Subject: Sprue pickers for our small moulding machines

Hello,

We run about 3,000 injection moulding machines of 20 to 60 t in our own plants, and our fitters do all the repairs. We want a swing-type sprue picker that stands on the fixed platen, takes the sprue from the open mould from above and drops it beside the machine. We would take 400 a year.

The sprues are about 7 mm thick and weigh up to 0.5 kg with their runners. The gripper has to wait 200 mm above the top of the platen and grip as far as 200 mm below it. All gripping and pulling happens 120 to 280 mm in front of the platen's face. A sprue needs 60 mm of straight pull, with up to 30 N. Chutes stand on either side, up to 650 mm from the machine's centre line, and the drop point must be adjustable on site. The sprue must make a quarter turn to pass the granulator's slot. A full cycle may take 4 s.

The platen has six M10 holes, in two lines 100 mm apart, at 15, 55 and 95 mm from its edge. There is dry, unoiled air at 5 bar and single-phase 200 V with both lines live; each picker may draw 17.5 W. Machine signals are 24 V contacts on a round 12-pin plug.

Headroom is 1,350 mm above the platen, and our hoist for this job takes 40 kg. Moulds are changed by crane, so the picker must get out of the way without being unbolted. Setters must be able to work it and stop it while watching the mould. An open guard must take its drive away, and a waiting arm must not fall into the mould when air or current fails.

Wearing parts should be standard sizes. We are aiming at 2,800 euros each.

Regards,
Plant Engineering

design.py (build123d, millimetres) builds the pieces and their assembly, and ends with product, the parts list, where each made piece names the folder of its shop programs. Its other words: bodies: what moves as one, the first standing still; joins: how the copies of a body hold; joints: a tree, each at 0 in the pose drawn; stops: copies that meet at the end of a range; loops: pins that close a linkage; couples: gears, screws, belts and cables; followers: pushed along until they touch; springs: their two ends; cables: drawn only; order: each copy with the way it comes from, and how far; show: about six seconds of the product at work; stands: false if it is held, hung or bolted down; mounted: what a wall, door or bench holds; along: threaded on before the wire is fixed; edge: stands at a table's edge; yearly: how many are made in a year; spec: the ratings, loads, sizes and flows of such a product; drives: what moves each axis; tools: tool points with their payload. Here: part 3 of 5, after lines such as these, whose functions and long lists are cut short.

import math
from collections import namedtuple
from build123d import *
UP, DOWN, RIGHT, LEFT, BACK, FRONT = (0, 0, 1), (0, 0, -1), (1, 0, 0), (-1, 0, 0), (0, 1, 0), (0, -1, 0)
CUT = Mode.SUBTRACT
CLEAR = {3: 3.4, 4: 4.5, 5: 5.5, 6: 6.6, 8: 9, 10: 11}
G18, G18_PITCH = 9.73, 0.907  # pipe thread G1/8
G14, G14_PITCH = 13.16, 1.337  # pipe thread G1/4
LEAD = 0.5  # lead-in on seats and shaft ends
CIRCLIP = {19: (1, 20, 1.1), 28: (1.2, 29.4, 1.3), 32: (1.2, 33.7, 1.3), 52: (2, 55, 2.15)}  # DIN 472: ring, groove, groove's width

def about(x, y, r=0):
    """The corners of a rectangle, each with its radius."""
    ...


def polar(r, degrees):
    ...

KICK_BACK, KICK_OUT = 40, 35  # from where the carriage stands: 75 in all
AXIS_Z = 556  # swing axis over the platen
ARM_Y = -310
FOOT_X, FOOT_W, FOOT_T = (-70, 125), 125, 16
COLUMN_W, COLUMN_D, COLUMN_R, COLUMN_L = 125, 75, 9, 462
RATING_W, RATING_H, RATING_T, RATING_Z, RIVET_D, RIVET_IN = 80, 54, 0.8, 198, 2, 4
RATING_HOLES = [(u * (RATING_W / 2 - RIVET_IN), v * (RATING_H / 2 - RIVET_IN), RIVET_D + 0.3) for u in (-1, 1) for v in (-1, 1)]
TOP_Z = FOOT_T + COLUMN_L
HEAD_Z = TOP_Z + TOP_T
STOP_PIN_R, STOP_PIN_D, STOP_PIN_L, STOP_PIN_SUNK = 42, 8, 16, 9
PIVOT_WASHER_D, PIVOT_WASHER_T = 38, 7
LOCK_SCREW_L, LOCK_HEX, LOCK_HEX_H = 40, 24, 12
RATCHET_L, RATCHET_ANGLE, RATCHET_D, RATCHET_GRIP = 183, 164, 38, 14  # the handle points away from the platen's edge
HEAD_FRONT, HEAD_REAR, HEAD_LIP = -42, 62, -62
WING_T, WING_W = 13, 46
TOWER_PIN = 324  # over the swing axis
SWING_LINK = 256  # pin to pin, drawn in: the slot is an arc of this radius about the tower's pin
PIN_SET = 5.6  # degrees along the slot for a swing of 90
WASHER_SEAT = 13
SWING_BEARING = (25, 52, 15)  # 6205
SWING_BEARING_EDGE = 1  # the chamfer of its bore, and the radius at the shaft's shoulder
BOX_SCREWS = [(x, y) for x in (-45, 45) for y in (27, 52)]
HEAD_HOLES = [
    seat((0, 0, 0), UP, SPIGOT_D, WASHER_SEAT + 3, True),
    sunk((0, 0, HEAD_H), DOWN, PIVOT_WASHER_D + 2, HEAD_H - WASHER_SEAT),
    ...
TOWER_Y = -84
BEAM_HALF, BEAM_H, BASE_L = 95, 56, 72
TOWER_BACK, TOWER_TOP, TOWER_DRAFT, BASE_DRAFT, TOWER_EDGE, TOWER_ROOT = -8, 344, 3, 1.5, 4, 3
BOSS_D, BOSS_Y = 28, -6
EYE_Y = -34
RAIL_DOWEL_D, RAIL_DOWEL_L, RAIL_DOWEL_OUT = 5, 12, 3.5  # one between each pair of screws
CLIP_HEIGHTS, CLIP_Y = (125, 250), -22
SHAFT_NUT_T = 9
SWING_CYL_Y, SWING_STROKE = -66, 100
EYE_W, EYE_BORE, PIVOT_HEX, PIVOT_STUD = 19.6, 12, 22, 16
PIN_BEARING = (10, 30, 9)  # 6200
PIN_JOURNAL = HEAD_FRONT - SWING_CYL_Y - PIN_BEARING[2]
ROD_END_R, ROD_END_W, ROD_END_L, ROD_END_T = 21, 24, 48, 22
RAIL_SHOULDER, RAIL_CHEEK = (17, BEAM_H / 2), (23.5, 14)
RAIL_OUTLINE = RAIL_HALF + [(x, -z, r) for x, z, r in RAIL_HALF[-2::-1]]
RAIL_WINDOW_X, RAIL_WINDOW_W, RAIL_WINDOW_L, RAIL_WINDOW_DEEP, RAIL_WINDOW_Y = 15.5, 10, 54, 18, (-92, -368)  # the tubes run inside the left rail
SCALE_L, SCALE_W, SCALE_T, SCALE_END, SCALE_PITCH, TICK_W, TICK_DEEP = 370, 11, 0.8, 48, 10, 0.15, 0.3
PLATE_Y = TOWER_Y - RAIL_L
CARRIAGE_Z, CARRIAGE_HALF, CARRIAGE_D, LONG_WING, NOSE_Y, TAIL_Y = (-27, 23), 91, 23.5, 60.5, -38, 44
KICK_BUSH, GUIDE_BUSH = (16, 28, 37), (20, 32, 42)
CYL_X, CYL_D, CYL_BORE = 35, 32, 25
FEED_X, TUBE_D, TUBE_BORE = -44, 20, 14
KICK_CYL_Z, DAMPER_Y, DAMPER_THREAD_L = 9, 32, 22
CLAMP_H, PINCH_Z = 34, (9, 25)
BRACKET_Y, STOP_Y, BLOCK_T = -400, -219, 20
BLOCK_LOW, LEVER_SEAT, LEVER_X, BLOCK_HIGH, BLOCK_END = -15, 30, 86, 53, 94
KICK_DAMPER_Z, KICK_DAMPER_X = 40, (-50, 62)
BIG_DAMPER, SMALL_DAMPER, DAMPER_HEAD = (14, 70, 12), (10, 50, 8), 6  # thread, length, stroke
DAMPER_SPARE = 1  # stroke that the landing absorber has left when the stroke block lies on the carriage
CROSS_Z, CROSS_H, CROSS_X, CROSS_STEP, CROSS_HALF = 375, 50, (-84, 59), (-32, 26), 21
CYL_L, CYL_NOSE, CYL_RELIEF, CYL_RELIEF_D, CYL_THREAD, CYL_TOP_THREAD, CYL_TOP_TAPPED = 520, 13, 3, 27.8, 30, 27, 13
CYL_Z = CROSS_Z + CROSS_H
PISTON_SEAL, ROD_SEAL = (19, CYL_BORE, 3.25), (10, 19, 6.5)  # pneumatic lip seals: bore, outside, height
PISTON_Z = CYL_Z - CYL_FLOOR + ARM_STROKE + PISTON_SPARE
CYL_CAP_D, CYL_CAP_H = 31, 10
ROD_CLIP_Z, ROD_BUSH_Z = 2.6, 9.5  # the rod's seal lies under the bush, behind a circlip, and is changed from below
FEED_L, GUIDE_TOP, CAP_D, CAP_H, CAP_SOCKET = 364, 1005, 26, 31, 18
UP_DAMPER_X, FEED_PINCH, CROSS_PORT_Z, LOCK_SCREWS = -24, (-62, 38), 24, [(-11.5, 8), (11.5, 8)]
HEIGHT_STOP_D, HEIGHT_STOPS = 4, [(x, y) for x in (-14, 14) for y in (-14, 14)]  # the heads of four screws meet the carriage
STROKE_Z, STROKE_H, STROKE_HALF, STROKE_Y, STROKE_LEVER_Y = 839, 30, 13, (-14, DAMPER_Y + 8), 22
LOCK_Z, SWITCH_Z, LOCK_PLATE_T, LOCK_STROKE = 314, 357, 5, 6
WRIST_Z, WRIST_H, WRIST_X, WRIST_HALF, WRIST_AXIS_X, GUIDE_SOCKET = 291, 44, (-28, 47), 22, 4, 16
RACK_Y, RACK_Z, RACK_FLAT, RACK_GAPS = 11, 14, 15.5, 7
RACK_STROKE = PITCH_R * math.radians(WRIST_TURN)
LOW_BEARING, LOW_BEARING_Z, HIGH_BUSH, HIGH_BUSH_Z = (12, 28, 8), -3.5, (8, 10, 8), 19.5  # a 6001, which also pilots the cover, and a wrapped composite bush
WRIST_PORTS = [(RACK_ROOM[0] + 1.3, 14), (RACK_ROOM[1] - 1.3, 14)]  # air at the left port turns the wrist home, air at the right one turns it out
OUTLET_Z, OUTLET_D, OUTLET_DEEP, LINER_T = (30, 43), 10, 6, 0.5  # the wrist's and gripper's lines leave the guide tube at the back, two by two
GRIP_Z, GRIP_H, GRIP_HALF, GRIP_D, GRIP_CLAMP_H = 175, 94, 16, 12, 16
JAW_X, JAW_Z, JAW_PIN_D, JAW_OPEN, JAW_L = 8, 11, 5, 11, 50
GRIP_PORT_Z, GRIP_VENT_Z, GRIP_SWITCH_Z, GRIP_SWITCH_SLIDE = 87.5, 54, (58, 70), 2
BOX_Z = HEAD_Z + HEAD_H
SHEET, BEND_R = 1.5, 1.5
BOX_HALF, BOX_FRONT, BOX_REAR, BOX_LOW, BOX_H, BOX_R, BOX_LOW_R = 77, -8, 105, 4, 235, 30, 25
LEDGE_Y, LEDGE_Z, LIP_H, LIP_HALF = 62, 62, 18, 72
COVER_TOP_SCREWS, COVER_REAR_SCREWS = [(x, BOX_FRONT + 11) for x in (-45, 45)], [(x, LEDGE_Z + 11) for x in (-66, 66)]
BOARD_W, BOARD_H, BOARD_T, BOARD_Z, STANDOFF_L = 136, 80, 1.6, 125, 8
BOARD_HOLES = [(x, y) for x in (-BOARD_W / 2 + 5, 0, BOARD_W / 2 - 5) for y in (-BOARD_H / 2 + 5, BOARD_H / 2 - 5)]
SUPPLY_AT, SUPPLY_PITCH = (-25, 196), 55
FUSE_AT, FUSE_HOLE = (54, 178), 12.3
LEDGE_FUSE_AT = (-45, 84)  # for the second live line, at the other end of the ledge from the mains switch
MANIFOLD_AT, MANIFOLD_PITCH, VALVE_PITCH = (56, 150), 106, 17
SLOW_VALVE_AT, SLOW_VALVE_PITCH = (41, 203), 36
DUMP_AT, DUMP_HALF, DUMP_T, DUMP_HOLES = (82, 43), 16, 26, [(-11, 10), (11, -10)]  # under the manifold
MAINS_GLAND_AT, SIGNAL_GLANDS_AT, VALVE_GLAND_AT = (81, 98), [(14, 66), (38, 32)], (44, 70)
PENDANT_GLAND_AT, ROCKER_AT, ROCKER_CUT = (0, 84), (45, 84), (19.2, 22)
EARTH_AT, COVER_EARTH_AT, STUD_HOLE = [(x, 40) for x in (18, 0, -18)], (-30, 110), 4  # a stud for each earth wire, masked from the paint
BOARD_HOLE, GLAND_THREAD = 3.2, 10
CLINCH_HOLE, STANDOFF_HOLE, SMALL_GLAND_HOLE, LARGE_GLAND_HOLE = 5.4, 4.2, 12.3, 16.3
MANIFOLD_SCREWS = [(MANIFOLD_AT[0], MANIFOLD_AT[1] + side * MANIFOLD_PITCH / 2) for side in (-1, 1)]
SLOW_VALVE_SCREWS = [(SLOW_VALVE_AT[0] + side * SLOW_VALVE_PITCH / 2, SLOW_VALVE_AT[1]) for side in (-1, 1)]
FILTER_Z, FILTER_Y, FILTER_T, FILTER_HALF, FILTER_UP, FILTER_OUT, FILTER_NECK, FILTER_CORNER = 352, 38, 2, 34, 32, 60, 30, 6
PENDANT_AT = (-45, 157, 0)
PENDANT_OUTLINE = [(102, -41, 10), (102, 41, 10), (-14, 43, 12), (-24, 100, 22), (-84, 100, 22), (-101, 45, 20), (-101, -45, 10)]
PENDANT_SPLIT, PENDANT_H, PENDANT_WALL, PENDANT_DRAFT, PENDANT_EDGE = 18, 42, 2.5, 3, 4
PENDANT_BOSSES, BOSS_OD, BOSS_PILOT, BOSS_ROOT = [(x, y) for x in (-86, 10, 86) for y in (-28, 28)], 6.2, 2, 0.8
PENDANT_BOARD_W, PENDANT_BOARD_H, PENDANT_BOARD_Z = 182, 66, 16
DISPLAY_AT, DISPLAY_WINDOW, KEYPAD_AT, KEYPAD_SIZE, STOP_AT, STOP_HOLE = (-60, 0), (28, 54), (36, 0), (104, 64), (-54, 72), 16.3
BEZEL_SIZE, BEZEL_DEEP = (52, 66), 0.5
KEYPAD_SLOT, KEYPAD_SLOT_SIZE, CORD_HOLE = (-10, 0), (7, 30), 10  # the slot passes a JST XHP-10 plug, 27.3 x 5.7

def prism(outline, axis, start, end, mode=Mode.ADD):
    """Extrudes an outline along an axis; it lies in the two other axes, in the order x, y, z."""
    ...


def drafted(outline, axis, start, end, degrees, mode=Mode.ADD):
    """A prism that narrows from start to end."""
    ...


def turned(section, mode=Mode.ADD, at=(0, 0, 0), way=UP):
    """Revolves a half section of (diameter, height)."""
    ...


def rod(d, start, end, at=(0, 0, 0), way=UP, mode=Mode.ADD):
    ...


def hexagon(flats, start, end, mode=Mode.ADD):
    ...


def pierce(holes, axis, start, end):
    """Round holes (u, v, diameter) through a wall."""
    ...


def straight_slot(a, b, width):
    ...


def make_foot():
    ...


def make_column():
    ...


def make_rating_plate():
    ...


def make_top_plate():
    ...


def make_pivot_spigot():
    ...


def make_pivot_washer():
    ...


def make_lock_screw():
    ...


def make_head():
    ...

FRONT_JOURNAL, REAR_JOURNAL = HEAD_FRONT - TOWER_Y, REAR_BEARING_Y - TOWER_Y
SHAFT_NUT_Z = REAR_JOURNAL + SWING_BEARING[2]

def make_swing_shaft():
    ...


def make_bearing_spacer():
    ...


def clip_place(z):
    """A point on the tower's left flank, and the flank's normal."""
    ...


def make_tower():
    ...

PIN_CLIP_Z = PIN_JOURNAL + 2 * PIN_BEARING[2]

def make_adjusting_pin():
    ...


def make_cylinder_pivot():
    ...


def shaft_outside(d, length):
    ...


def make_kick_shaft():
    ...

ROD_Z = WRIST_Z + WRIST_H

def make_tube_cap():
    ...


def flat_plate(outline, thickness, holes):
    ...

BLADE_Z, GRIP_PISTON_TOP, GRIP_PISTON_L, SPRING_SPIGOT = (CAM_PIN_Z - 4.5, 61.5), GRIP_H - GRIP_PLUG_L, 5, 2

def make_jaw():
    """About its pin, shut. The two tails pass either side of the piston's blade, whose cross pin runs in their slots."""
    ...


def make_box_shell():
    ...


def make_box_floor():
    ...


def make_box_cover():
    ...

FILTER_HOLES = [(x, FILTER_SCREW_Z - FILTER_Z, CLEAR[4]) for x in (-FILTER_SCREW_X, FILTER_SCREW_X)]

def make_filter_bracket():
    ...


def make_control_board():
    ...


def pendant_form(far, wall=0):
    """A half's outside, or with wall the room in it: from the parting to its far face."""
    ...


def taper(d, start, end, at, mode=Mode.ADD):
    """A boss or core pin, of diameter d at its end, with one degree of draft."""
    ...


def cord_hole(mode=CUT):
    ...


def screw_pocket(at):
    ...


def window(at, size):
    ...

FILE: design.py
def boss_roots(shell, floor):
    on_floor = shell.edges().filter_by(GeomType.CIRCLE).filter_by_position(Axis.Z, floor - 0.01, floor + 0.01)
    return [e for e in on_floor if any((e.arc_center - Vector(*at, floor)).length < 0.01 for at in PENDANT_BOSSES)]


def make_pendant_base():
    outside, room = pendant_form(0), pendant_form(0, PENDANT_WALL)
    with BuildPart() as base:
        add(outside)
        add(room, mode=CUT)
        for at in PENDANT_BOSSES:
            taper(BOSS_OD + 3, 1, PENDANT_BOARD_Z, at)
            screw_pocket(at)
        fillet(boss_roots(base, PENDANT_WALL), BOSS_ROOT)
        cord_hole()
    return base.part


def make_pendant_face():
    outside, room, inner = pendant_form(PENDANT_H), pendant_form(PENDANT_H, PENDANT_WALL), PENDANT_H - PENDANT_WALL
    with BuildPart() as face:
        add(outside)
        add(room, mode=CUT)
        for at in PENDANT_BOSSES:
            taper(BOSS_OD, PENDANT_H - 1, PENDANT_SPLIT, at)
            taper(3.2, PENDANT_SPLIT, PENDANT_SPLIT + 10, at, CUT)
            taper(BOSS_PILOT, PENDANT_SPLIT + 10, inner - 0.5, at, CUT)
        fillet(boss_roots(face, inner), BOSS_ROOT)
        drafted(window(DISPLAY_AT, DISPLAY_WINDOW), "z", PENDANT_H, inner, PENDANT_DRAFT, CUT)
        drafted(window(DISPLAY_AT, BEZEL_SIZE), "z", PENDANT_H, PENDANT_H - BEZEL_DEEP, PENDANT_DRAFT, CUT)
        drafted(window(KEYPAD_SLOT, KEYPAD_SLOT_SIZE), "z", PENDANT_H, inner, PENDANT_DRAFT, CUT)
        taper(STOP_HOLE, PENDANT_H, inner, STOP_AT, CUT)
        cord_hole()
    return face.part


def make_pendant_board():
    return flat_plate(about((-PENDANT_BOARD_W / 2, PENDANT_BOARD_W / 2), (-PENDANT_BOARD_H / 2, PENDANT_BOARD_H / 2)), PENDANT_SPLIT - PENDANT_BOARD_Z, [(x, y, BOARD_HOLE) for x, y in PENDANT_BOSSES])


# ======== Bought parts
SOCKET_HEADS = {3: (5.5, 2.5), 4: (7, 3), 5: (8.5, 4), 6: (10, 5), 8: (13, 6), 10: (16, 8)}  # ISO 4762: head, key
DOMED_HEADS = {("button", 3): (5.7, 1.65), ("button", 5): (9.5, 2.75), ("pan", 2.9): (5.5, 2.4), ("pan", 3): (5.6, 2.4), ("pan", 4): (8, 3.1)}


def cap_screw(d, length):
    head, key = SOCKET_HEADS[d]
    with BuildPart() as screw:
        turned([(0, -length), (d * 0.8, -length), (d, -length + d / 10), (d, 0), (head, 0), (head, d * 0.9), (head - d / 5, d), (0, d)])
        hexagon(key, d * 0.45, d, CUT)
    return screw.part


def domed_screw(kind, d, length):
    head, high = DOMED_HEADS[kind, d]
    with BuildPart() as screw:
        turned([(0, -length), (d * 0.8, -length), (d, -length + d / 10), (d, 0), (head, 0), (head, high, high * 0.8), (0, high)])
        hexagon(d * 0.6, high * 0.4, high, CUT)
    return screw.part


def nut(d, flats, high):
    with BuildPart() as body:
        hexagon(flats, 0, high)
        turned([(d, 0), (flats, 0), (flats * 1.16, flats * 0.05), (flats * 1.16, high - flats * 0.05), (flats, high), (d, high)], Mode.INTERSECT)
    return body.part


def locking_nut():
    """ISO 7040 M12."""
    with BuildPart(mode=Mode.PRIVATE) as body:
        add(nut(12, 18, 10.8))
        turned([(12, 10.8), (16.9, 10.8), (16.9, 14.4, 1.2), (12, 14.4)])
    return body.part


def ring(bore, outside, high):
    with BuildPart() as body:
        turned([(bore, 0), (outside, 0), (outside, high), (bore, high)])
    return body.part


def solid_of(section):
    with BuildPart() as body:
        turned(section)
    return body.part


def dowel(d, length):
    return solid_of([(0, 0), (d * 0.8, 0), (d, d / 10), (d, length - d / 10), (d * 0.8, length), (0, length)])


def bearing_rings(bore, outside, width, edge=0):
    split, mouth = bore + 0.32 * (outside - bore), bore + 2 * edge
    inner = solid_of([(mouth, 0), (split, 0), (split, width), (mouth, width), (bore, width - edge), (bore, edge)]) if edge else ring(bore, split, width)
    return inner, ring(split + 0.02 * (outside - bore), outside, width)


def o_ring(bore, cord):
    with BuildPart() as body:
        Torus((bore + cord) / 2, cord / 2)
    return body.part


def lip_seal(bore, outside, high):
    """Drawn about its middle, with its lips upward."""
    wall, top = (outside - bore) / 2, high / 2
    return solid_of([(bore, -top), (outside - 0.2 * wall, -top), (outside + 0.2 * wall, top), (outside - 0.4 * wall, top), (bore + wall, 0), (bore + 0.5 * wall, top), (bore - 0.1 * wall, top)])


def rod_seal(bore, outside, high):
    """Its sealing lips point up, and its scraper down."""
    return solid_of([(outside, 0), (outside + 0.4, high), (outside - 1.6, high), ((bore + outside) / 2, high / 2), (bore + 1.6, high), (bore - 0.5, high), (bore + 0.4, high / 2), (bore + 0.4, 0.5), (bore - 0.3, -1.8), (bore + 1, -1.8), (bore + 2.6, 0)])


def grooved_pin(d, length):
    return solid_of([(0, -length), (0.8 * d, -length), (d + 0.05, 0.6 - length), (d + 0.05, 0), (1.75 * d, 0), (1.75 * d, 0.6 * d, 0.55 * d), (0, 0.6 * d)])


def split_ring(bore, outside, high):
    with BuildPart() as body:
        turned([(bore, 0), (outside, 0), (outside, high), (bore, high)])
        prism(about((0, outside), (-1, 1)), "z", 0, high, CUT)
    return body.part


def ball_bush(shaft, outside, length):
    seal = 0.6 * outside + 0.4 * shaft
    return solid_of([(shaft + 0.04, 0.8), (seal, 0.8), (seal, 0), *shaft_outside(outside, length), (seal, length), (seal, length - 0.8), (shaft + 0.04, length - 0.8)])


def circlip(bore):
    thick, outside, _ = CIRCLIP[bore]
    with BuildPart() as clip:
        with BuildSketch():
            Circle(outside / 2)
            with Locations((0, -0.02 * bore)):
                Circle(outside / 2 - 0.085 * bore, mode=CUT)
            with Locations(*[polar(outside / 2 - 0.075 * bore, -90 + side * 20) for side in (-1, 1)]):
                Circle(0.07 * bore)
                Circle(0.03 * bore, mode=CUT)
            Rectangle(0.2 * bore, outside, align=(Align.CENTER, Align.MAX), mode=CUT)
        extrude(amount=thick)
    return clip.part


def e_clip():
    with BuildPart() as clip:
        turned([(8, 0), (16, 0), (16, 1), (8, 1)])
        prism(about((3, 9), (-3.2, 3.2)), "z", 0, 1, CUT)
        prism(about((0, 3), (-3.2, 3.2)), "z", 0, 1, CUT)
    return clip.part


def shaft_nut():
    with BuildPart() as body:
        turned([(25, 0), (32, 0), (38, 1.7), (38, SHAFT_NUT_T), (25, SHAFT_NUT_T)])
        with PolarLocations(19, 4):
            Box(4, 5, 2 * SHAFT_NUT_T, mode=CUT)
    return body.part


EYE_BOLT_D = 10  # thread, major diameter
EYE_BOLT_PITCH = 1.5  # thread pitch
EYE_BOLT_L = 17  # thread length below the collar
EYE_BOLT_COLLAR = 25  # collar diameter
EYE_BOLT_E = 8  # collar height
EYE_BOLT_OUTER = 45  # ring, outer diameter
EYE_BOLT_INNER = 25  # ring, inner diameter
EYE_BOLT_H = 45  # from the seat to the ring's top


def make_eye_bolt_bolt():
    wire = (EYE_BOLT_OUTER - EYE_BOLT_INNER) / 2
    middle = EYE_BOLT_H - EYE_BOLT_OUTER / 2
    with BuildPart() as bolt:
        Cylinder(EYE_BOLT_D / 2, EYE_BOLT_L, align=(Align.CENTER, Align.CENTER, Align.MAX))
        chamfer(bolt.faces().sort_by(Axis.Z)[0].edges(), EYE_BOLT_PITCH * 0.6)
        # the collar rises as a cone into the ring
        Cylinder(EYE_BOLT_COLLAR / 2, 0.45 * EYE_BOLT_E, align=(Align.CENTER, Align.CENTER, Align.MIN))
        with Locations((0, 0, 0.45 * EYE_BOLT_E)):
            Cone(0.49 * EYE_BOLT_COLLAR, 0.28 * wire, 0.55 * EYE_BOLT_E, align=(Align.CENTER, Align.CENTER, Align.MIN))
        with Locations(Location((0, 0, middle), (90, 0, 0))):
            Torus(EYE_BOLT_OUTER / 2 - wire / 2, wire / 2)
    return bolt.part


def clamping_lever(stud, length):
    with BuildPart() as lever:
        turned([(0, -stud), (6, -stud), (6, 0), (10, 0), (10, 4), (13.6, 4), (13, 20, 2), (0, 20)])
        prism([(3, 11), (length, 24, 1.5), (length - 1, 30, 2), (3, 19.5)], "y", -3.8, 3.8)
    return lever.part


def ratchet_wheel():
    with BuildPart() as wheel:
        turned([(0, 0), (31.8, 0), (31.8, 4), (34, 4), (34, 6), (31.8, 6), (31.8, LOCK_HEX_H - 1), (0, LOCK_HEX_H - 1)])
        hexagon(LOCK_HEX + 0.1, 0, LOCK_HEX_H, CUT)
    return wheel.part


def ratchet_handle():
    with BuildPart() as handle:
        rod(RATCHET_D, 0.5, LOCK_HEX_H - 1.5)
        rod(10, 0, 95, (0, 0, 6), RIGHT)
        turned([(0, 90), (RATCHET_GRIP - 2, 90), (RATCHET_GRIP, RATCHET_L, 3), (0, RATCHET_L)], at=(0, 0, 6), way=RIGHT)
        turned([(0, 0), (31.9, 0), (31.9, 3.95), (34.1, 3.95), (34.1, 6.05), (31.9, 6.05), (31.9, LOCK_HEX_H), (0, LOCK_HEX_H)], CUT)
    return handle.part


# Air fittings: thread, stud, hexagon, height of the tube's axis, reach to the tube's mouth, tube
ELBOW_M5, ELBOW_8, SPEED_4, SPEED_6, SPEED_8 = (5, 4, 8, 8, 15, 4), (G14, 7, 16, 14, 24, 8), (5, 4, 8, 9, 18, 4), (G18, 6, 13, 12, 24, 6), (G18, 6, 17, 12, 31, 8)


def elbow(thread, stud, flats, high, reach, tube, needle=0):
    """A push-in elbow, its tube toward +x; with a needle on top it is a speed controller."""
    body = min(flats, tube * 2.2)
    with BuildPart() as fitting:
        turned([(0, -stud), (thread, -stud), (thread, 0), (body, 0), (body, high + tube + 1, 1), (0, high + tube + 1)])
        hexagon(flats + 0.1, 0, 3)
        rod(tube + 3.8, 0, reach - 2, (0, 0, high), RIGHT)
        turned([(0, 0), (tube + 1.5, 0), (tube + 1.5, reach - 1), (tube + 3, reach - 1), (tube + 3, reach), (0, reach)], at=(0, 0, high), way=RIGHT)
        if needle:
            top = high + tube + 1
            turned([(0, top), (body * 0.7, top), (body * 0.7, top + needle * 0.4), (4, top + needle * 0.4), (4, top + needle * 0.7), (body * 0.7, top + needle * 0.7), (body * 0.7, top + needle), (0, top + needle)])
        rod(tube + 0.1, 0, reach, (0, 0, high), RIGHT, CUT)
        rod(tube * 0.6, -stud, high, mode=CUT)
    return fitting.part


def swivel_elbow(thread, stud, flats, high, reach, tube, needle):
    """A speed controller in its two parts: the stem with the needle, and the banjo that swivels on it."""
    whole, core, low, top = elbow(thread, stud, flats, high, reach, tube, needle), flats - 3, high - tube - 0.5, high + tube - 0.5
    with BuildPart() as stem:
        add(whole)
        turned([(core, low), (3 * reach, low), (3 * reach, top), (core, top)], CUT)
    with BuildPart() as banjo:
        add(whole)
        turned([(core + 0.06, low + 0.03), (3 * reach, low + 0.03), (3 * reach, top - 0.03), (core + 0.06, top - 0.03)], Mode.INTERSECT)
    return stem.part, banjo.part


UNION_REACH, INLINE_REACH, TUBE_GRIP = 18, 23, 14


def push_in(tube, reach, way):
    """One leg of a fitting that hangs in a tube: a socket with its release ring."""
    turned([(tube * 0.6, 0), (tube + 3.5, 0), (tube + 3.5, 4), (tube + 6, 4), (tube + 6, reach - 3, 1), (tube + 2, reach - 3), (tube + 2, reach - 1.2), (tube + 5, reach - 1.2), (tube + 5, reach),
            (tube + 0.1, reach), (tube + 0.1, reach - TUBE_GRIP), (tube * 0.6, reach - TUBE_GRIP)], way=way)


def tube_union():
    with BuildPart() as union:
        for way in (UP, DOWN):
            push_in(6, UNION_REACH, way)
    return union.part


def inline_throttle():
    with BuildPart() as throttle:
        for way in (UP, DOWN):
            push_in(8, INLINE_REACH, way)
        turned([(0, 3), (15, 3), (15, 14), (5, 14), (5, 19), (13, 19), (13, 24, 1), (0, 24)], way=RIGHT)
    return throttle.part


def union_elbow():
    with BuildPart() as union:
        prism(about((-7.5, 5), (-7.5, 5), 2), "y", -7.5, 7.5)
        for way in (UP, RIGHT):
            push_in(8, INLINE_REACH, way)
        for way in (UP, RIGHT):
            rod(5, -2.6, 10, way=way, mode=CUT)
    return union.part


def air_port(x, z, thread, deep, way=LEFT):
    rod(thread, 0, deep, (x, 0, z), way, CUT)


SWING_PORTS, SWING_CAP_D, SWING_BARREL_D = (26, 176), 46, 42


def swing_cylinder_body():
    """Its rear eye is the origin, and its rod points along +z."""
    with BuildPart() as body:
        turned([(0, 16), (SWING_CAP_D, 16, 1), (SWING_CAP_D, 38), (SWING_BARREL_D, 38), (SWING_BARREL_D, 164), (SWING_CAP_D, 164), (SWING_CAP_D, 186, 1), (25, 186), (25, 192), (16.1, 192), (16.1, 166), (40, 166), (40, 36), (0, 36)])
        prism([(-12, 17), (-12, -12, 11.9), (12, -12, 11.9), (12, 17)], "y", -EYE_W / 2, EYE_W / 2)
        rod(EYE_BORE + 0.02, -EYE_W, EYE_W, way=BACK, mode=CUT)
        for z in SWING_PORTS:
            air_port(-SWING_CAP_D / 2, z, G18, 7, RIGHT)
    return body.part


SWING_ROD_END = SWING_LINK - ROD_END_L + 18


def swing_cylinder_rod():
    return solid_of([(0, 36.02), (39.9, 36.02), (39.9, 65.98), (16, 65.98), (16, 196), (14, 196), (14, SWING_ROD_END), (0, SWING_ROD_END)])


REED_OUT, REED_HALF, BAND_T = SWING_BARREL_D / 2 + 8, 4, 0.4


def reed_switch():
    with BuildPart() as switch:
        prism(about((SWING_BARREL_D / 2, REED_OUT), (-REED_HALF, REED_HALF), 1), "z", -9, 17)
    return switch.part


def switch_band():
    with BuildPart() as band:
        for grow, mode in ((BAND_T, Mode.ADD), (0, CUT)):
            rod(SWING_BARREL_D + 2 * grow, 0, 8, mode=mode)
            prism(about((0, REED_OUT + grow), (-REED_HALF - grow, REED_HALF + grow), 1 + grow), "z", 0, 8, mode)
    return band.part


KICK_PORTS, KICK_CAP_D, KICK_BODY_L = (-14, -152), 28, 168
KICK_CYL_Y = BRACKET_Y - BLOCK_T / 2
KICK_ROD_END = ARM_Y + NOSE_Y + 12 - KICK_CYL_Y


def kick_cylinder_body():
    """The shoulder behind its nose is the origin, and its rod points along +z."""
    with BuildPart() as body:
        turned([(0, -KICK_BODY_L), (KICK_CAP_D, -KICK_BODY_L, 1.5), (KICK_CAP_D, -140), (26, -140), (26, -28), (KICK_CAP_D, -28), (KICK_CAP_D, 0), (20, 0), (20, 18), (8.1, 18), (8.1, -28), (20, -28), (20, -140), (0, -140)])
        for z in KICK_PORTS:
            air_port(KICK_CAP_D / 2, z, 5, 5)
    return body.part


def kick_cylinder_rod():
    low, high = -139.98 + KICK_OUT, -28.02 - KICK_BACK
    return solid_of([(0, low), (19.9, low), (19.9, high), (8, high), (8, KICK_ROD_END), (0, KICK_ROD_END)])


def damper_body(d, length, stroke):
    """The face that its head lands on is the origin."""
    return solid_of([(0, -length), (d - 2, -length), (d, -length + 1), (d, 0), (3.6, 0), (3.6, -10), (d - 4, -10), (d - 4, -16 - stroke - 0.04), (0, -16 - stroke - 0.04)])


def damper_plunger(d, length, stroke):
    """Drawn fully out."""
    return solid_of([(0, -16.02), (d - 4.1, -16.02), (d - 4.1, -10.02), (3.5, -10.02), (3.5, stroke), (d - 2, stroke), (d - 2, stroke + DAMPER_HEAD, 1), (0, stroke + DAMPER_HEAD)])


LOCK_BODY_L, LOCK_PORT_Z = 30, 6
LOCK_TIP = WRIST_X[1] + 0.4 - CROSS_X[1] - LOCK_PLATE_T


def lock_cylinder_body():
    with BuildPart() as body:
        turned([(8.1, -10), (14, -10), (14, 0), (30, 0), (30, LOCK_BODY_L, 1), (4.1, LOCK_BODY_L), (4.1, 22.04), (16, 22.04), (16, 10), (8.1, 10)])
        air_port(15, LOCK_PORT_Z, 5, 5)
    return body.part


def lock_cylinder_pin():
    with BuildPart() as pin:
        turned([(0, LOCK_TIP), (7, LOCK_TIP), (8, LOCK_TIP + LEAD), (8, 10.02), (15.9, 10.02), (15.9, 22.02 - LOCK_STROKE), (4, 22.02 - LOCK_STROKE), (4, LOCK_BODY_L + 5), (0, LOCK_BODY_L + 5)])
        with Locations((0, -9, LOCK_BODY_L + 3)):
            Torus(9, 0.8)
    return pin.part


def arm_switch():
    with BuildPart() as switch:
        rod(12, -11, 0)
        prism(about((-8.5, 8.5), (-8.5, 8.5), 1), "z", 0, 22)
    return switch.part


def grip_switch():
    with BuildPart() as switch:
        prism(about((-5, 5), (38, 79), 1), "x", 0, 8)
        for z in GRIP_SWITCH_Z:
            prism(straight_slot((0, z - GRIP_SWITCH_SLIDE), (0, z + GRIP_SWITCH_SLIDE), CLEAR[3]), "x", 0, 8, CUT)
    return switch.part

def window_liner():
    with BuildPart() as liner:
        ends = [(RAIL_WINDOW_X, side * (RAIL_WINDOW_L - RAIL_WINDOW_W) / 2) for side in (-1, 1)]
        for width, mode in ((RAIL_WINDOW_W, Mode.ADD), (RAIL_WINDOW_W - 2 * LINER_T, CUT)):
            prism(straight_slot(*ends, width), "z", -BEAM_H / 2, RAIL_WINDOW_DEEP - BEAM_H / 2 - 1, mode)
        prism(RAIL_OUTLINE, "y", -RAIL_WINDOW_L, RAIL_WINDOW_L, Mode.INTERSECT)
    return liner.part


def outlet_liner():
    with BuildPart() as liner:
        rod(OUTLET_D, 0, TUBE_D, (0, 0, 0), BACK)
        rod(OUTLET_D - 2 * LINER_T, 0, TUBE_D, (0, 0, 0), BACK, CUT)
        turned([(TUBE_BORE, -OUTLET_D), (TUBE_D + 1, -OUTLET_D), (TUBE_D + 1, OUTLET_D), (TUBE_BORE, OUTLET_D)], Mode.INTERSECT)
    return liner.part


CLIP_BORE, CLIP_OFF = 22, 18


def tube_clip():
    """Its screw is the origin; the bundle runs along y."""
    with BuildPart() as clip:
        prism(about((-5, CLIP_OFF), (-6, 6), 1), "z", 0, 1.2)
        rod(CLIP_BORE + 2, -6, 6, (CLIP_OFF, 0, CLIP_BORE / 2 + 1.05), BACK)
        rod(CLIP_BORE, -6, 6, (CLIP_OFF, 0, CLIP_BORE / 2 + 1.05), BACK, CUT)
        pierce([(0, 0, CLEAR[4])], "z", 0, 1.2)
    return clip.part


def gland(d, flats, high, cable):
    with BuildPart() as body:
        hexagon(flats, 0, 3.5)
        turned([(0, -GLAND_THREAD), (d, -GLAND_THREAD), (d, 0), (d - 1, 0), (d - 1, 5.5), (flats + 2, 5.5), (flats + 2, high, 5), (0, high)])
        rod(cable + 0.2, -GLAND_THREAD, high, mode=CUT)
    return body.part


def clinch_nut():
    return solid_of([(4, -0.9), (CLINCH_HOLE, -0.9), (CLINCH_HOLE, 0), (7.9, 0), (7.9, 2), (4, 2)])


def ring_terminal():
    with BuildPart() as terminal:
        turned([(4.3, 0), (8, 0), (8, 0.8), (4.3, 0.8)])
        prism(about((3, 16), (-2, 2)), "z", 0, 0.8)
        rod(3.6, 8, 16, (0, 0, 2), RIGHT)
    return terminal.part


def fuse_holder():
    return solid_of([(0, -34), (6, -34), (6, -27), (12, -27), (12, 0), (18, 0), (18, 5, 1.5), (0, 5)])


ROCKER_DEEP, ROCKER_TAB_L, ROCKER_TABS = 12.5, 7.5, [(x, y) for y in (-5.5, 5.5) for x in (0, 7)]  # each pole's out and in


def rocker_switch():
    w, h = ROCKER_CUT[0] / 2, ROCKER_CUT[1] / 2
    with BuildPart() as switch:
        prism(about((0.1 - w, w - 0.1), (0.15 - h, h - 0.15)), "z", -ROCKER_DEEP, 0)
        for side in (-1, 1):
            prism([(side * (w - 0.2), -SHEET), (side * (w + 0.5), -SHEET), (side * (w - 0.2), -8)], "y", -4.8, 4.8)
        for x, y in ROCKER_TABS:
            prism(about((x - 0.4, x + 0.4), (y - 2.4, y + 2.4)), "z", -ROCKER_DEEP - ROCKER_TAB_L, -ROCKER_DEEP)
        prism(about((-10.5, 10.5), (-12, 12), 1), "z", 0, 2)
        prism([(-8, 2), (8.3, 2), (8, 5), (-8, 3)], "y", -10, 10)
    return switch.part


def power_supply():
    with BuildPart() as supply:
        prism(about((-39, 39), (-25.5, 25.5)), "z", 0, 28)
        prism(about((25, 39), (-25.5, 25.5)), "z", 14, 28, CUT)
        prism(about((26, 38), (-20, 20)), "z", 14, 22)
        with Locations((-7, 0, 28)):
            with GridLocations(9, 10, 6, 4):
                Hole(2, 1)
        pierce([(side * SUPPLY_PITCH / 2, 0, 3) for side in (-1, 1)], "z", 0, 4)
    return supply.part


MANIFOLD_T, MANIFOLD_HALF, MANIFOLD_END, PORT_ROWS, PORT_OUT, EAR_T = 26, 40, 47, (7, 19), 6, 4
VALVE_ROWS = [(k - 2) * VALVE_PITCH for k in range(5)]
ARM_VALVE, SWING_OUT, SWING_IN, KICK_VALVE, GRIP_VALVE = range(len(VALVE_ROWS))
OUTLETS = [(6, 8), (4, 6), (4, 6), (4, 4), (4, 4)]  # tubes of the arm, swing out, swing in, kick, and grip with lock
SUPPLY_PORT, PILOT_OUTLET, PILOT_INLET = (26, MANIFOLD_END, 13), (14, MANIFOLD_END, 13), (12, -10, 16)  # the pilot outlet is common with swing out


def manifold():
    """Its foot is z = 0; the outlets face +x, the supply +y and the silencers -y."""
    with BuildPart() as base:
        prism(about((-MANIFOLD_HALF, MANIFOLD_HALF), (-MANIFOLD_END, MANIFOLD_END), 1), "z", 0, MANIFOLD_T)
        prism(about((-10, 10), (-MANIFOLD_PITCH / 2 - 6, MANIFOLD_PITCH / 2 + 6), 3), "z", 0, EAR_T)
        pierce([(0, side * MANIFOLD_PITCH / 2, CLEAR[4]) for side in (-1, 1)], "z", 0, EAR_T)
        for y, tubes in zip(VALVE_ROWS, OUTLETS):
            for z, tube in zip(PORT_ROWS, tubes):
                turned([(tube + 0.1, 0), (tube + 3.8, 0), (tube + 3.8, PORT_OUT), (tube + 0.1, PORT_OUT)], at=(MANIFOLD_HALF, y, z), way=RIGHT)
        turned([(8.1, 0), (14, 0), (14, 12), (8.1, 12)], at=SUPPLY_PORT, way=BACK)
        turned([(4.1, 0), (7.8, 0), (7.8, PORT_OUT), (4.1, PORT_OUT)], at=PILOT_OUTLET, way=BACK)
        for x in (-26, 26):
            turned([(0, 0), (13, 0), (13, 22, 3), (0, 22)], at=(x, -MANIFOLD_END, 13), way=FRONT)
    return base.part


def solenoid_valve():
    with BuildPart() as valve:
        prism([(-MANIFOLD_HALF - 12, 0), (MANIFOLD_HALF, 0), (MANIFOLD_HALF, 22, 2), (-12, 22), (-12, 29, 2), (-MANIFOLD_HALF - 12, 29, 2)], "y", -7.7, 7.7)
        rod(5, 22, 24, (0, 0, 0))
    return valve.part


def slow_valve():
    with BuildPart() as valve:
        prism(about((-12, 12), (-16, 12), 2), "z", 0, 24)
        prism(about((-SLOW_VALVE_PITCH / 2 - 5, SLOW_VALVE_PITCH / 2 + 5), (-6, 6), 3), "z", 0, EAR_T)
        pierce([(side * SLOW_VALVE_PITCH / 2, 0, CLEAR[4]) for side in (-1, 1)], "z", 0, EAR_T)
        turned([(0, 12), (15, 12), (15, 17), (5, 17), (5, 22), (12, 22), (12, 27), (0, 27)], at=(0, 0, 12), way=BACK)
        turned([(8.1, 0), (14, 0), (14, 14), (8.1, 14)], at=(0, -16, 12), way=FRONT)
        turned([(8.1, 0), (14, 0), (14, 8), (8.1, 8)], at=(0, 0, 24))
        turned([(4.1, 0), (7.8, 0), (7.8, PORT_OUT), (4.1, PORT_OUT)], at=PILOT_INLET, way=RIGHT)
    return valve.part


DUMP_COIL = (7, 14, DUMP_T + 22)


def dump_valve():
    """Its foot is z = 0; the inlet faces +y, the outlet -y and the silencer +x."""
    with BuildPart() as valve:
        prism(about((-DUMP_HALF, DUMP_HALF), (-DUMP_HALF, DUMP_HALF), 2), "z", 0, DUMP_T)
        prism(about((-DUMP_COIL[0], DUMP_COIL[0]), (-DUMP_COIL[1], DUMP_COIL[1]), 2), "z", DUMP_T, DUMP_COIL[2])
        pierce([(x, y, CLEAR[4]) for x, y in DUMP_HOLES], "z", 0, DUMP_T)
        for way in (BACK, FRONT):
            turned([(8.1, DUMP_HALF), (14, DUMP_HALF), (14, DUMP_HALF + 10), (8.1, DUMP_HALF + 10)], at=(0, 0, DUMP_T / 2), way=way)
        turned([(0, DUMP_HALF), (13, DUMP_HALF), (13, DUMP_HALF + 16, 3), (0, DUMP_HALF + 16)], at=(0, 0, DUMP_T / 2), way=RIGHT)
    return valve.part


FILTER_PORT_Z = -26


def filter_regulator():
    """The shoulder under its neck is the origin; the ports lie along x."""
    with BuildPart() as unit:
        prism(about((-20, 20), (-20, 20), 4), "z", -48, 0)
        turned([(0, -116), (9, -116), (9, -110), (32, -110, 6), (34, -48), (34, 0), (FILTER_NECK, 0), (FILTER_NECK, 11), (26, 11), (28, 15), (27, 42, 3), (0, 42)])
        prism(about((-14, 14), (-41, -13), 3), "y", 20, 27)
        rod(23, 26, 27, (0, 0, -27), BACK, CUT)
        for side in (-1, 1):
            air_port(side * 20, FILTER_PORT_Z, G14, 9, (-side, 0, 0))
    return unit.part


def stop_button():
    return solid_of([(0, -26), (15, -26), (15, -10), (16, -10), (16, 0), (30, 0), (30, 5), (18, 5), (18, 10), (29, 10), (29, 21, 4), (0, 21)])


def display():
    with BuildPart() as lcd:
        prism(window((0, 0), (DISPLAY_WINDOW[0] + 8, DISPLAY_WINDOW[1] + 8)), "z", -6, 0)
    return lcd.part


def keypad():
    with BuildPart() as pad:
        prism(window((0, 0), KEYPAD_SIZE), "z", 0, 0.8)
        with BuildSketch(Plane.XY.offset(0.8)):
            with Locations((3, 0)):
                with GridLocations(15.5, 15, 6, 4):
                    RectangleRounded(12, 11, 2)
        extrude(amount=0.5)
    return pad.part


PLUG_D, PLUG_L, COUPLER_D, COUPLER_L = 36, 58, 30, 60


def mains_plug():
    with BuildPart() as plug:
        turned([(0, 0), (16, 0), (PLUG_D, 20, 6), (PLUG_D, PLUG_L, 2), (0, PLUG_L)])
        with Locations((0, 0, PLUG_L + 9)):
            with PolarLocations(11, 3):
                Box(1.6, 7, 18)
    return plug.part


def machine_plug():
    return solid_of([(0, 0), (17, 0), (17, 12), (26, 20), (26, 42), (COUPLER_D, 42), (COUPLER_D, COUPLER_L, 1), (24, COUPLER_L), (24, COUPLER_L - 8), (0, COUPLER_L - 8)])


def cord_guard():
    wall = PENDANT_WALL + 0.7
    return solid_of([(6.2, -wall - 2), (14, -wall - 2), (14, -wall), (CORD_HOLE, -wall), (CORD_HOLE, 0), (18, 0), (17, 10), (10, 42), (6.2, 42)])


# ======== Where things stand
def aim(at, z, x=None):
    return Plane(Vector(at), x_dir=x, z_dir=z).location


def spot(place, point=(0, 0, 0)):
    return tuple(round(v, 3) for v in (place * Pos(point)).position)


def way_of(place, way):
    return tuple(round(v, 5) for v in (place * Pos(way)).position - place.position)


HEAD_AT, BOX_AT, TOWER_AT = Pos(0, 0, HEAD_Z), Pos(0, 0, BOX_Z), Pos(0, TOWER_Y, AXIS_Z)
CARRIAGE_AT, CLAMP_AT = Pos(0, ARM_Y, AXIS_Z), Pos(0, ARM_Y, AXIS_Z + CARRIAGE_Z[1])
BRACKET_AT, STOP_BLOCK_AT, PLATE_AT = Pos(0, BRACKET_Y, AXIS_Z), Pos(0, STOP_Y, AXIS_Z), Pos(0, PLATE_Y, AXIS_Z)
CROSS_AT, WRIST_AT, GRIP_AT, STROKE_AT = Pos(0, ARM_Y, CROSS_Z), Pos(0, ARM_Y, WRIST_Z), Pos(WRIST_AXIS_X, ARM_Y, GRIP_Z), Pos(0, ARM_Y, STROKE_Z)
CYL_AT, PISTON_AT, CYL_CAP_AT = Pos(CYL_X, ARM_Y, CYL_Z), Pos(CYL_X, ARM_Y, PISTON_Z), Pos(CYL_X, ARM_Y, CYL_Z + CYL_L)
LOCK_SCREW_AT = HEAD_AT * Pos(0, 0, WASHER_SEAT + PIVOT_WASHER_T)
RATCHET_AT = LOCK_SCREW_AT * Pos(0, 0, 1) * Rot(0, 0, RATCHET_ANGLE)
SHAFT_AT = aim(spot(TOWER_AT), BACK, RIGHT)
RAIL_AT = [TOWER_AT * Rot(0, turn, 0) * Pos(BEAM_HALF, 0, 0) for turn in (0, 180)]
FACET = (Vector(RAIL_SHOULDER) - Vector(RAIL_CHEEK)).normalized()
FACET_FOOT = Vector(RAIL_CHEEK) + FACET * 1.6
SCALE_AT = RAIL_AT[0] * aim((FACET_FOOT.X, -SCALE_END - SCALE_L, FACET_FOOT.Y), (FACET.Y, 0, -FACET.X), BACK)
CYL_PIVOT_AT = TOWER_AT * aim((0, BOSS_Y, TOWER_PIN), BACK, DOWN)
SWING_EYE = (0, SWING_CYL_Y, AXIS_Z + TOWER_PIN)
SWING_WAY = (-math.sin(math.radians(PIN_SET)), 0, -math.cos(math.radians(PIN_SET)))
SWING_CYL_AT = aim(SWING_EYE, SWING_WAY, (SWING_WAY[2], 0, -SWING_WAY[0]))
ROD_END_CENTRE = spot(SWING_CYL_AT, (0, 0, SWING_LINK))
ROD_END_AT = aim(ROD_END_CENTRE, FRONT, (-SWING_WAY[2], 0, SWING_WAY[0]))
PIN_AT = aim((ROD_END_CENTRE[0], HEAD_FRONT, ROD_END_CENTRE[2]), FRONT, RIGHT)
SWING_SPEED_AT = [SWING_CYL_AT * aim((-SWING_CAP_D / 2, 0, z), LEFT, way) for z, way in zip(SWING_PORTS, (BACK, DOWN))]
BAND_AT = [SWING_CYL_AT * Pos(0, 0, z) for z in (50, 144)]
KICK_CYL_AT = aim((0, KICK_CYL_Y, AXIS_Z + KICK_CYL_Z), BACK, UP)
KICK_SPEED_AT = [aim(spot(KICK_CYL_AT, (KICK_CAP_D / 2, 0, z)), UP, way) for z, way in zip(KICK_PORTS, ((-0.28, -0.96, 0), (-0.8, 0.6, 0)))]
DAMPER_AT = [aim((KICK_DAMPER_X[0], ARM_Y - CARRIAGE_D - KICK_OUT - DAMPER_HEAD, AXIS_Z + KICK_DAMPER_Z), BACK, RIGHT), aim((KICK_DAMPER_X[1], ARM_Y + CARRIAGE_D + KICK_BACK + DAMPER_HEAD, AXIS_Z + KICK_DAMPER_Z), FRONT, RIGHT)]
HEIGHT_UP = AXIS_Z + CARRIAGE_Z[0] - CYL_Z - HEIGHT_STOP_D
FEED_Z = CROSS_Z + CROSS_STEP[1]
CAP_AT = [Pos(FEED_X, ARM_Y, FEED_Z + FEED_L - CAP_SOCKET), Pos(0, ARM_Y, GUIDE_TOP - CAP_SOCKET)]
HEIGHT_DOWN = FEED_Z + FEED_L - CAP_SOCKET - spot(CLAMP_AT)[2] - CLAMP_H
STROKE_UP = GUIDE_TOP - CAP_SOCKET - STROKE_Z - STROKE_H
LANDING_Z = AXIS_Z + CARRIAGE_Z[1]  # the stroke block comes to rest on the carriage, before the absorber bottoms
ARM_DOWN = STROKE_Z + STROKE_UP + HEIGHT_UP - LANDING_Z  # with the arm and the stroke block both set highest
DOWN_DAMPER_AT, UP_DAMPER_AT = Pos(0, ARM_Y + DAMPER_Y, LANDING_Z - DAMPER_HEAD - DAMPER_SPARE), aim((UP_DAMPER_X, ARM_Y, ROD_Z + DAMPER_HEAD), DOWN, RIGHT)
TOP_SPEED_AT = CYL_CAP_AT * Pos(0, 0, CYL_CAP_H) * Rot(0, 0, 20)
LOW_SPEED_AT = CROSS_AT * aim((CROSS_X[1], 0, CROSS_PORT_Z), RIGHT, UP)
ROD_SEAL_AT = CROSS_AT * Pos(CYL_X, 0, ROD_CLIP_Z)
LOCK_BRACKET_AT = CROSS_AT * aim((CROSS_X[1], 0, 0), RIGHT, BACK)
LOCK_AT, ARM_SWITCH_AT = [LOCK_BRACKET_AT * Pos(0, z - CROSS_Z, LOCK_PLATE_T) for z in (LOCK_Z, SWITCH_Z)]
LOCK_ELBOW_AT = LOCK_AT * aim((15, 0, LOCK_PORT_Z), RIGHT, BACK)
RACK_AT = WRIST_AT * aim((WRIST_AXIS_X + RACK_STROKE / 2, RACK_Y, RACK_Z), RIGHT, UP)
WRIST_PLUG_AT = WRIST_AT * aim((WRIST_X[0], RACK_Y, RACK_Z), RIGHT, DOWN)
PINION_AT = WRIST_AT * Pos(WRIST_AXIS_X, 0, 0)
WRIST_SPEED_AT = [WRIST_AT * Pos(x, y, WRIST_H) * Rot(0, 0, turn) for (x, y), turn in zip(WRIST_PORTS, (100, 80))]
GRIP_ELBOW_AT = GRIP_AT * aim((GRIP_HALF, 0, GRIP_PORT_Z), RIGHT, BACK)
GRIP_PLUG_AT = GRIP_AT * Pos(0, 0, GRIP_PISTON_TOP)
JAW_AT = [GRIP_AT * Rot(0, 0, turn) * aim((JAW_X, 0, JAW_Z), FRONT, RIGHT) * Rot(0, 0, JAW_OPEN) for turn in (0, 180)]
CLIP_AT = [TOWER_AT * aim(at, out, Vector(FRONT) - out * out.dot(Vector(FRONT))) for at, out in map(clip_place, CLIP_HEIGHTS)]
INNER_FRONT = BOX_FRONT + SHEET
BOARD_AT = BOX_AT * aim((0, BOX_FRONT + STANDOFF_L, BOARD_Z), BACK, LEFT)
SUPPLY_PLACE = BOX_AT * aim((SUPPLY_AT[0], INNER_FRONT, SUPPLY_AT[1]), BACK, RIGHT)
MANIFOLD_PLACE = BOX_AT * aim((-BOX_HALF, *MANIFOLD_AT), LEFT, BACK)
SLOW_VALVE_PLACE = BOX_AT * aim((BOX_HALF, *SLOW_VALVE_AT), RIGHT, BACK)
DUMP_PLACE = BOX_AT * aim((-BOX_HALF, *DUMP_AT), LEFT, BACK)
BIG_GLAND_AT = [BOX_AT * aim((BOX_HALF, *MAINS_GLAND_AT), RIGHT, UP), *[BOX_AT * aim((-BOX_HALF, *at), LEFT, UP) for at in SIGNAL_GLANDS_AT]]
SMALL_GLAND_AT = [BOX_AT * aim((*PENDANT_GLAND_AT, LEDGE_Z), DOWN, RIGHT), BOX_AT * aim((-BOX_HALF, *VALVE_GLAND_AT), LEFT, UP)]
FUSE_PLACES = [BOX_AT * aim((FUSE_AT[0], BOX_FRONT, FUSE_AT[1]), FRONT, RIGHT), BOX_AT * aim((*LEDGE_FUSE_AT, LEDGE_Z), DOWN, RIGHT)]
ROCKER_PLACE = BOX_AT * aim((*ROCKER_AT, LEDGE_Z), DOWN, RIGHT)
EARTH_PLACES = [*[BOX_AT * Pos(x, y, 0) for x, y in EARTH_AT], BOX_AT * aim((COVER_EARTH_AT[0], BOX_REAR + SHEET, COVER_EARTH_AT[1]), FRONT, LEFT)]
COVER_SCREW_AT = [*[BOX_AT * Pos(x, y, BOX_H + SHEET) for x, y in COVER_TOP_SCREWS], *[BOX_AT * aim((x, BOX_REAR + SHEET, z), BACK) for x, z in COVER_REAR_SCREWS]]
VALVE_SCREW_AT = [*[BOX_AT * aim((-BOX_HALF - EAR_T, y, z), LEFT) for y, z in MANIFOLD_SCREWS], *[BOX_AT * aim((BOX_HALF + EAR_T, y, z), RIGHT) for y, z in SLOW_VALVE_SCREWS]]
DUMP_SCREW_AT = [DUMP_PLACE * Pos(x, y, DUMP_T) for x, y in DUMP_HOLES]
CLINCH_AT = [at * Pos(0, 0, -over - SHEET) * Rot(180, 0, 0) for screws, over in ((COVER_SCREW_AT, SHEET), (VALVE_SCREW_AT, EAR_T), (DUMP_SCREW_AT, DUMP_T)) for at in screws]
RATING_AT = aim((0, COLUMN_D / 2, RATING_Z), BACK, LEFT)
FILTER_BRACKET_AT = Pos(0, COLUMN_D / 2, FILTER_Z)
FILTER_AT = FILTER_BRACKET_AT * Pos(0, FILTER_Y, 0)
INLET_AT, OUTLET_AT = FILTER_AT * aim((20, 0, FILTER_PORT_Z), RIGHT, DOWN), FILTER_AT * aim((-20, 0, FILTER_PORT_Z), LEFT, UP)
PENDANT_PLACE = Pos(PENDANT_AT)
CORD_GUARD_AT = PENDANT_PLACE * aim((PENDANT_OUTLINE[0][0], 0, PENDANT_SPLIT), RIGHT, UP)
MAINS_PLUG_AT, MACHINE_PLUG_AT = aim((-95, 88, PLUG_D / 2), RIGHT, UP), aim((-100, 285, COUPLER_D / 2), RIGHT, UP)
UNION_AT = [aim((128, 56, 790), (0.45, 0.25, -0.86)), aim((127, 113, 619), (-0.3, 0.2, -0.93)), aim((152, 72, 486), (-0.85, 0.5, -0.1))]
THROTTLE_WAY, CORNER_WAY = Vector(0.3, 0.45, -0.84).normalized(), Vector(-0.94, 0, -0.336).normalized()
THROTTLE_AT, CORNER_AT = aim((146, 73, 662), THROTTLE_WAY, THROTTLE_WAY.cross(Vector(RIGHT))), aim((184, 131, 558), -THROTTLE_WAY, CORNER_WAY)
LEVER_AT = [BRACKET_AT * Pos(-LEVER_X, 0, LEVER_SEAT) * Rot(0, 0, -135), STOP_BLOCK_AT * Pos(LEVER_X, 0, LEVER_SEAT) * Rot(0, 0, 90)]


def in_groove(place, size):
    return place * Pos(0, 0, (size[1] + size[2]) / 2)


if __name__ == "__main__":
    kick_shaft, tube_cap, jaw, liner = make_kick_shaft(), make_tube_cap(), make_jaw(), window_liner()
    stud, terminal, toothed_washer, nut_m4, washer_m4 = solid_of([(0, 0), (4, 0), (4, 12), (0, 12)]), ring_terminal(), ring(4.3, 8, 0.5), nut(4, 7, 3.2), ring(4.3, 9, 0.8)
    swing_inner, swing_outer = bearing_rings(*SWING_BEARING, SWING_BEARING_EDGE)
    pin_inner, pin_outer = bearing_rings(*PIN_BEARING)
    low_inner, low_outer = bearing_rings(*LOW_BEARING)
    low_speed_stem, low_speed_banjo = swivel_elbow(*SPEED_6, 12)
    kick_bush, guide_bush, kick_clip, guide_clip, swing_clip = ball_bush(*KICK_BUSH), ball_bush(*GUIDE_BUSH), circlip(28), circlip(32), circlip(52)
    big_body, big_plunger, small_body, small_plunger = damper_body(*BIG_DAMPER), damper_plunger(*BIG_DAMPER), damper_body(*SMALL_DAMPER), damper_plunger(*SMALL_DAMPER)
    m5x12, m5x20, m5x35, m5x45, m6x10, m8x60 = (cap_screw(*size) for size in ((5, 12), (5, 20), (5, 35), (5, 45), (6, 10), (8, 60)))
    m3x10, m3x12, m3x20, m4x8, m4x10, m4x30 = (cap_screw(*size) for size in ((3, 10), (3, 12), (3, 20), (4, 8), (4, 10), (4, 30)))
    pan_m3x5, pan_m3x6, pan_m4x8, pan_tapping, button_m3x8 = (domed_screw(*size) for size in (("pan", 3, 5), ("pan", 3, 6), ("pan", 4, 8), ("pan", 2.9, 22), ("button", 3, 8)))
    nut_m8, nut_m10, nut_m12, nut_m14, nut_m16 = nut(8, 13, 4), nut(10, 16, 5), nut(12, 18, 6), nut(14, 21, 7), nut(16, 24, 8)
    narrow_seal, wide_seal, piston_seal, small_elbow, long_lever = o_ring(13, 1.5), o_ring(14, 1.5), lip_seal(*PISTON_SEAL), elbow(*ELBOW_M5), clamping_lever(45, 63)
    fuse, rivet, rail_dowel = fuse_holder(), grooved_pin(RIVET_D, 5), dowel(RAIL_DOWEL_D, RAIL_DOWEL_L)
    speed_4, speed_6, filter_elbow = elbow(*SPEED_4, 12), elbow(*SPEED_6, 12), elbow(*ELBOW_8)
    reed, band, clip, clinch, standoff, valve, jaw_pin = reed_switch(), switch_band(), tube_clip(), clinch_nut(), ring(3, STANDOFF_HOLE, STANDOFF_L), solenoid_valve(), dowel(JAW_PIN_D, 2 * GRIP_D)
    big_gland, small_gland, pin_clip, union = gland(16, 19, 25, 10), gland(12, 15, 22, 6), e_clip(), tube_union()
    swing_bearings_at = [SHAFT_AT * Pos(0, 0, z) for z in (FRONT_JOURNAL, REAR_JOURNAL)]
    pin_bearings_at = [PIN_AT * Pos(0, 0, PIN_JOURNAL + k * PIN_BEARING[2]) for k in range(2)]
    assembly = Compound(children=[
        Pos(0, 0, 0) * make_foot(),  # Foot-1
        Pos(0, 0, FOOT_T) * make_column(),  # Column-1
        Pos(0, 0, TOP_Z) * make_top_plate(),  # Top plate-1
        RATING_AT * make_rating_plate(),  # Rating plate-1
        *[RATING_AT * Pos(x, y, RATING_T) * rivet for x, y, _ in RATING_HOLES],  # Rating plate pin
        HEAD_AT * make_pivot_spigot(),  # Pivot spigot-1
        Pos(-STOP_PIN_R, 0, HEAD_Z - STOP_PIN_SUNK) * dowel(STOP_PIN_D, STOP_PIN_L),  # Pivot stop pin-1
        HEAD_AT * Pos(0, 0, WASHER_SEAT) * make_pivot_washer(),  # Pivot washer-1
        LOCK_SCREW_AT * make_lock_screw(),  # Lock screw-1
        LOCK_SCREW_AT * Pos(0, 0, 1) * ratchet_wheel(),  # Ratchet wheel-1
        RATCHET_AT * ratchet_handle(),  # Ratchet handle-1
        LOCK_SCREW_AT * Pos(0, 0, LOCK_HEX_H) * ring(5.3, 30, 1.5),  # Ratchet washer-1
        LOCK_SCREW_AT * Pos(0, 0, LOCK_HEX_H + 1.5) * domed_screw("button", 5, 8),  # Ratchet screw-1
        FILTER_BRACKET_AT * make_filter_bracket(),  # Filter bracket-1
        *[FILTER_BRACKET_AT * aim((x, FILTER_T, z), BACK) * washer_m4 for x, z, _ in FILTER_HOLES],  # Filter washer
        *[FILTER_BRACKET_AT * aim((x, FILTER_T + 0.8, z), BACK) * m4x8 for x, z, _ in FILTER_HOLES],  # Filter screw
        FILTER_AT * filter_regulator(),  # Filter regulator-1
        FILTER_AT * Pos(0, 0, FILTER_T) * ring(FILTER_NECK, 37, 6),  # Filter ring nut-1
        INLET_AT * filter_elbow,  # Inlet elbow-1
        OUTLET_AT * filter_elbow,  # Outlet elbow-1

        HEAD_AT * make_head(),  # Head-1
        *[HEAD_AT * aim(h.at, h.way, RIGHT) * swing_clip for h in HEAD_HOLES if h.kind == "groove"],  # Swing circlip
        *[at * swing_outer for at in swing_bearings_at],  # Swing bearing outer
        *[at * swing_inner for at in swing_bearings_at],  # Swing bearing inner
        PIN_AT * make_adjusting_pin(),  # Adjusting pin-1
        PIN_AT * Pos(0, 0, -WING_T - 2.5) * ring(13, 24, 2.5),  # Pin washer-1
        PIN_AT * aim((0, 0, -WING_T - 2.5), DOWN) * locking_nut(),  # Pin nut-1
        *[at * pin_inner for at in pin_bearings_at],  # Pin bearing inner
        *[at * pin_outer for at in pin_bearings_at],  # Pin bearing outer
        PIN_AT * Pos(0, 0, PIN_CLIP_Z) * pin_clip,  # Pin clip-1

        BOX_AT * make_box_shell(),  # Box shell-1
        BOX_AT * make_box_floor(),  # Box floor-1
        BOX_AT * make_box_cover(),  # Box cover-1
        *[BOX_AT * Pos(x, y, SHEET) * m6x10 for x, y in BOX_SCREWS],  # Box screw
        *[at * clinch for at in CLINCH_AT],  # Clinch nut
        *[at * pan_m4x8 for at in COVER_SCREW_AT],  # Cover screw
        *[BOARD_AT * Pos(x, y, -STANDOFF_L) * standoff for x, y in BOARD_HOLES],  # Standoff
        BOARD_AT * make_control_board(),  # Control board-1
        *[BOARD_AT * Pos(x, y, BOARD_T) * pan_m3x6 for x, y in BOARD_HOLES],  # Board screw
        SUPPLY_PLACE * power_supply(),  # Power supply-1
        *[SUPPLY_PLACE * aim((side * SUPPLY_PITCH / 2, 0, -SHEET), DOWN) * pan_m3x5 for side in (-1, 1)],  # Supply screw
        *[at * fuse for at in FUSE_PLACES],  # Fuse holder
        *[at * Pos(0, 0, -SHEET - 6) * nut_m12 for at in FUSE_PLACES],  # Fuse nut
        ROCKER_PLACE * rocker_switch(),  # Mains switch-1
        *[at * stud for at in EARTH_PLACES],  # Earth stud
        *[at * Pos(0, 0, SHEET) * toothed_washer for at in EARTH_PLACES],  # Earth washer
        *[at * Pos(0, 0, SHEET + 0.5) * Rot(0, 0, -90) * terminal for at in EARTH_PLACES],  # Earth terminal
        *[at * Pos(0, 0, SHEET + 1.3) * nut_m4 for at in EARTH_PLACES],  # Earth nut
        *[at * big_gland for at in BIG_GLAND_AT],  # Large gland
        *[at * Pos(0, 0, -SHEET - 8) * nut_m16 for at in BIG_GLAND_AT],  # Large gland nut
        *[at * small_gland for at in SMALL_GLAND_AT],  # Small gland
        *[at * Pos(0, 0, -SHEET - 6) * nut_m12 for at in SMALL_GLAND_AT],  # Small gland nut
        MANIFOLD_PLACE * manifold(),  # Valve manifold-1
        *[MANIFOLD_PLACE * Pos(0, y, MANIFOLD_T) * valve for y in VALVE_ROWS],  # Solenoid valve
        SLOW_VALVE_PLACE * slow_valve(),  # Slow-descent valve-1
        *[at * m4x10 for at in VALVE_SCREW_AT],  # Valve screw
        DUMP_PLACE * dump_valve(),  # Dump valve-1
        *[at * m4x30 for at in DUMP_SCREW_AT],  # Dump valve screw
        *[at * union for at in UNION_AT],  # Tube union
        THROTTLE_AT * inline_throttle(),  # Inline throttle-1
        CORNER_AT * union_elbow(),  # Union elbow-1

        TOWER_AT * make_tower(),  # Tower-1
        SHAFT_AT * make_swing_shaft(),  # Swing shaft-1
        TOWER_AT * aim((0, -BASE_L + 12, 0), FRONT) * cap_screw(10, 30),  # Shaft screw-1
        SHAFT_AT * Pos(0, 0, FRONT_JOURNAL + SWING_BEARING[2]) * make_bearing_spacer(),  # Bearing spacer-1
        SHAFT_AT * Pos(0, 0, SHAFT_NUT_Z) * shaft_nut(),  # Shaft nut-1
        TOWER_AT * Pos(0, EYE_Y, TOWER_TOP) * Rot(0, 0, 110) * make_eye_bolt_bolt(),  # Lifting eye-1
        *[at * clip for at in CLIP_AT],  # Tube clip
        *[at * Pos(0, 0, 1.2) * pan_m4x8 for at in CLIP_AT],  # Clip screw
        CYL_PIVOT_AT * make_cylinder_pivot(),  # Cylinder pivot-1
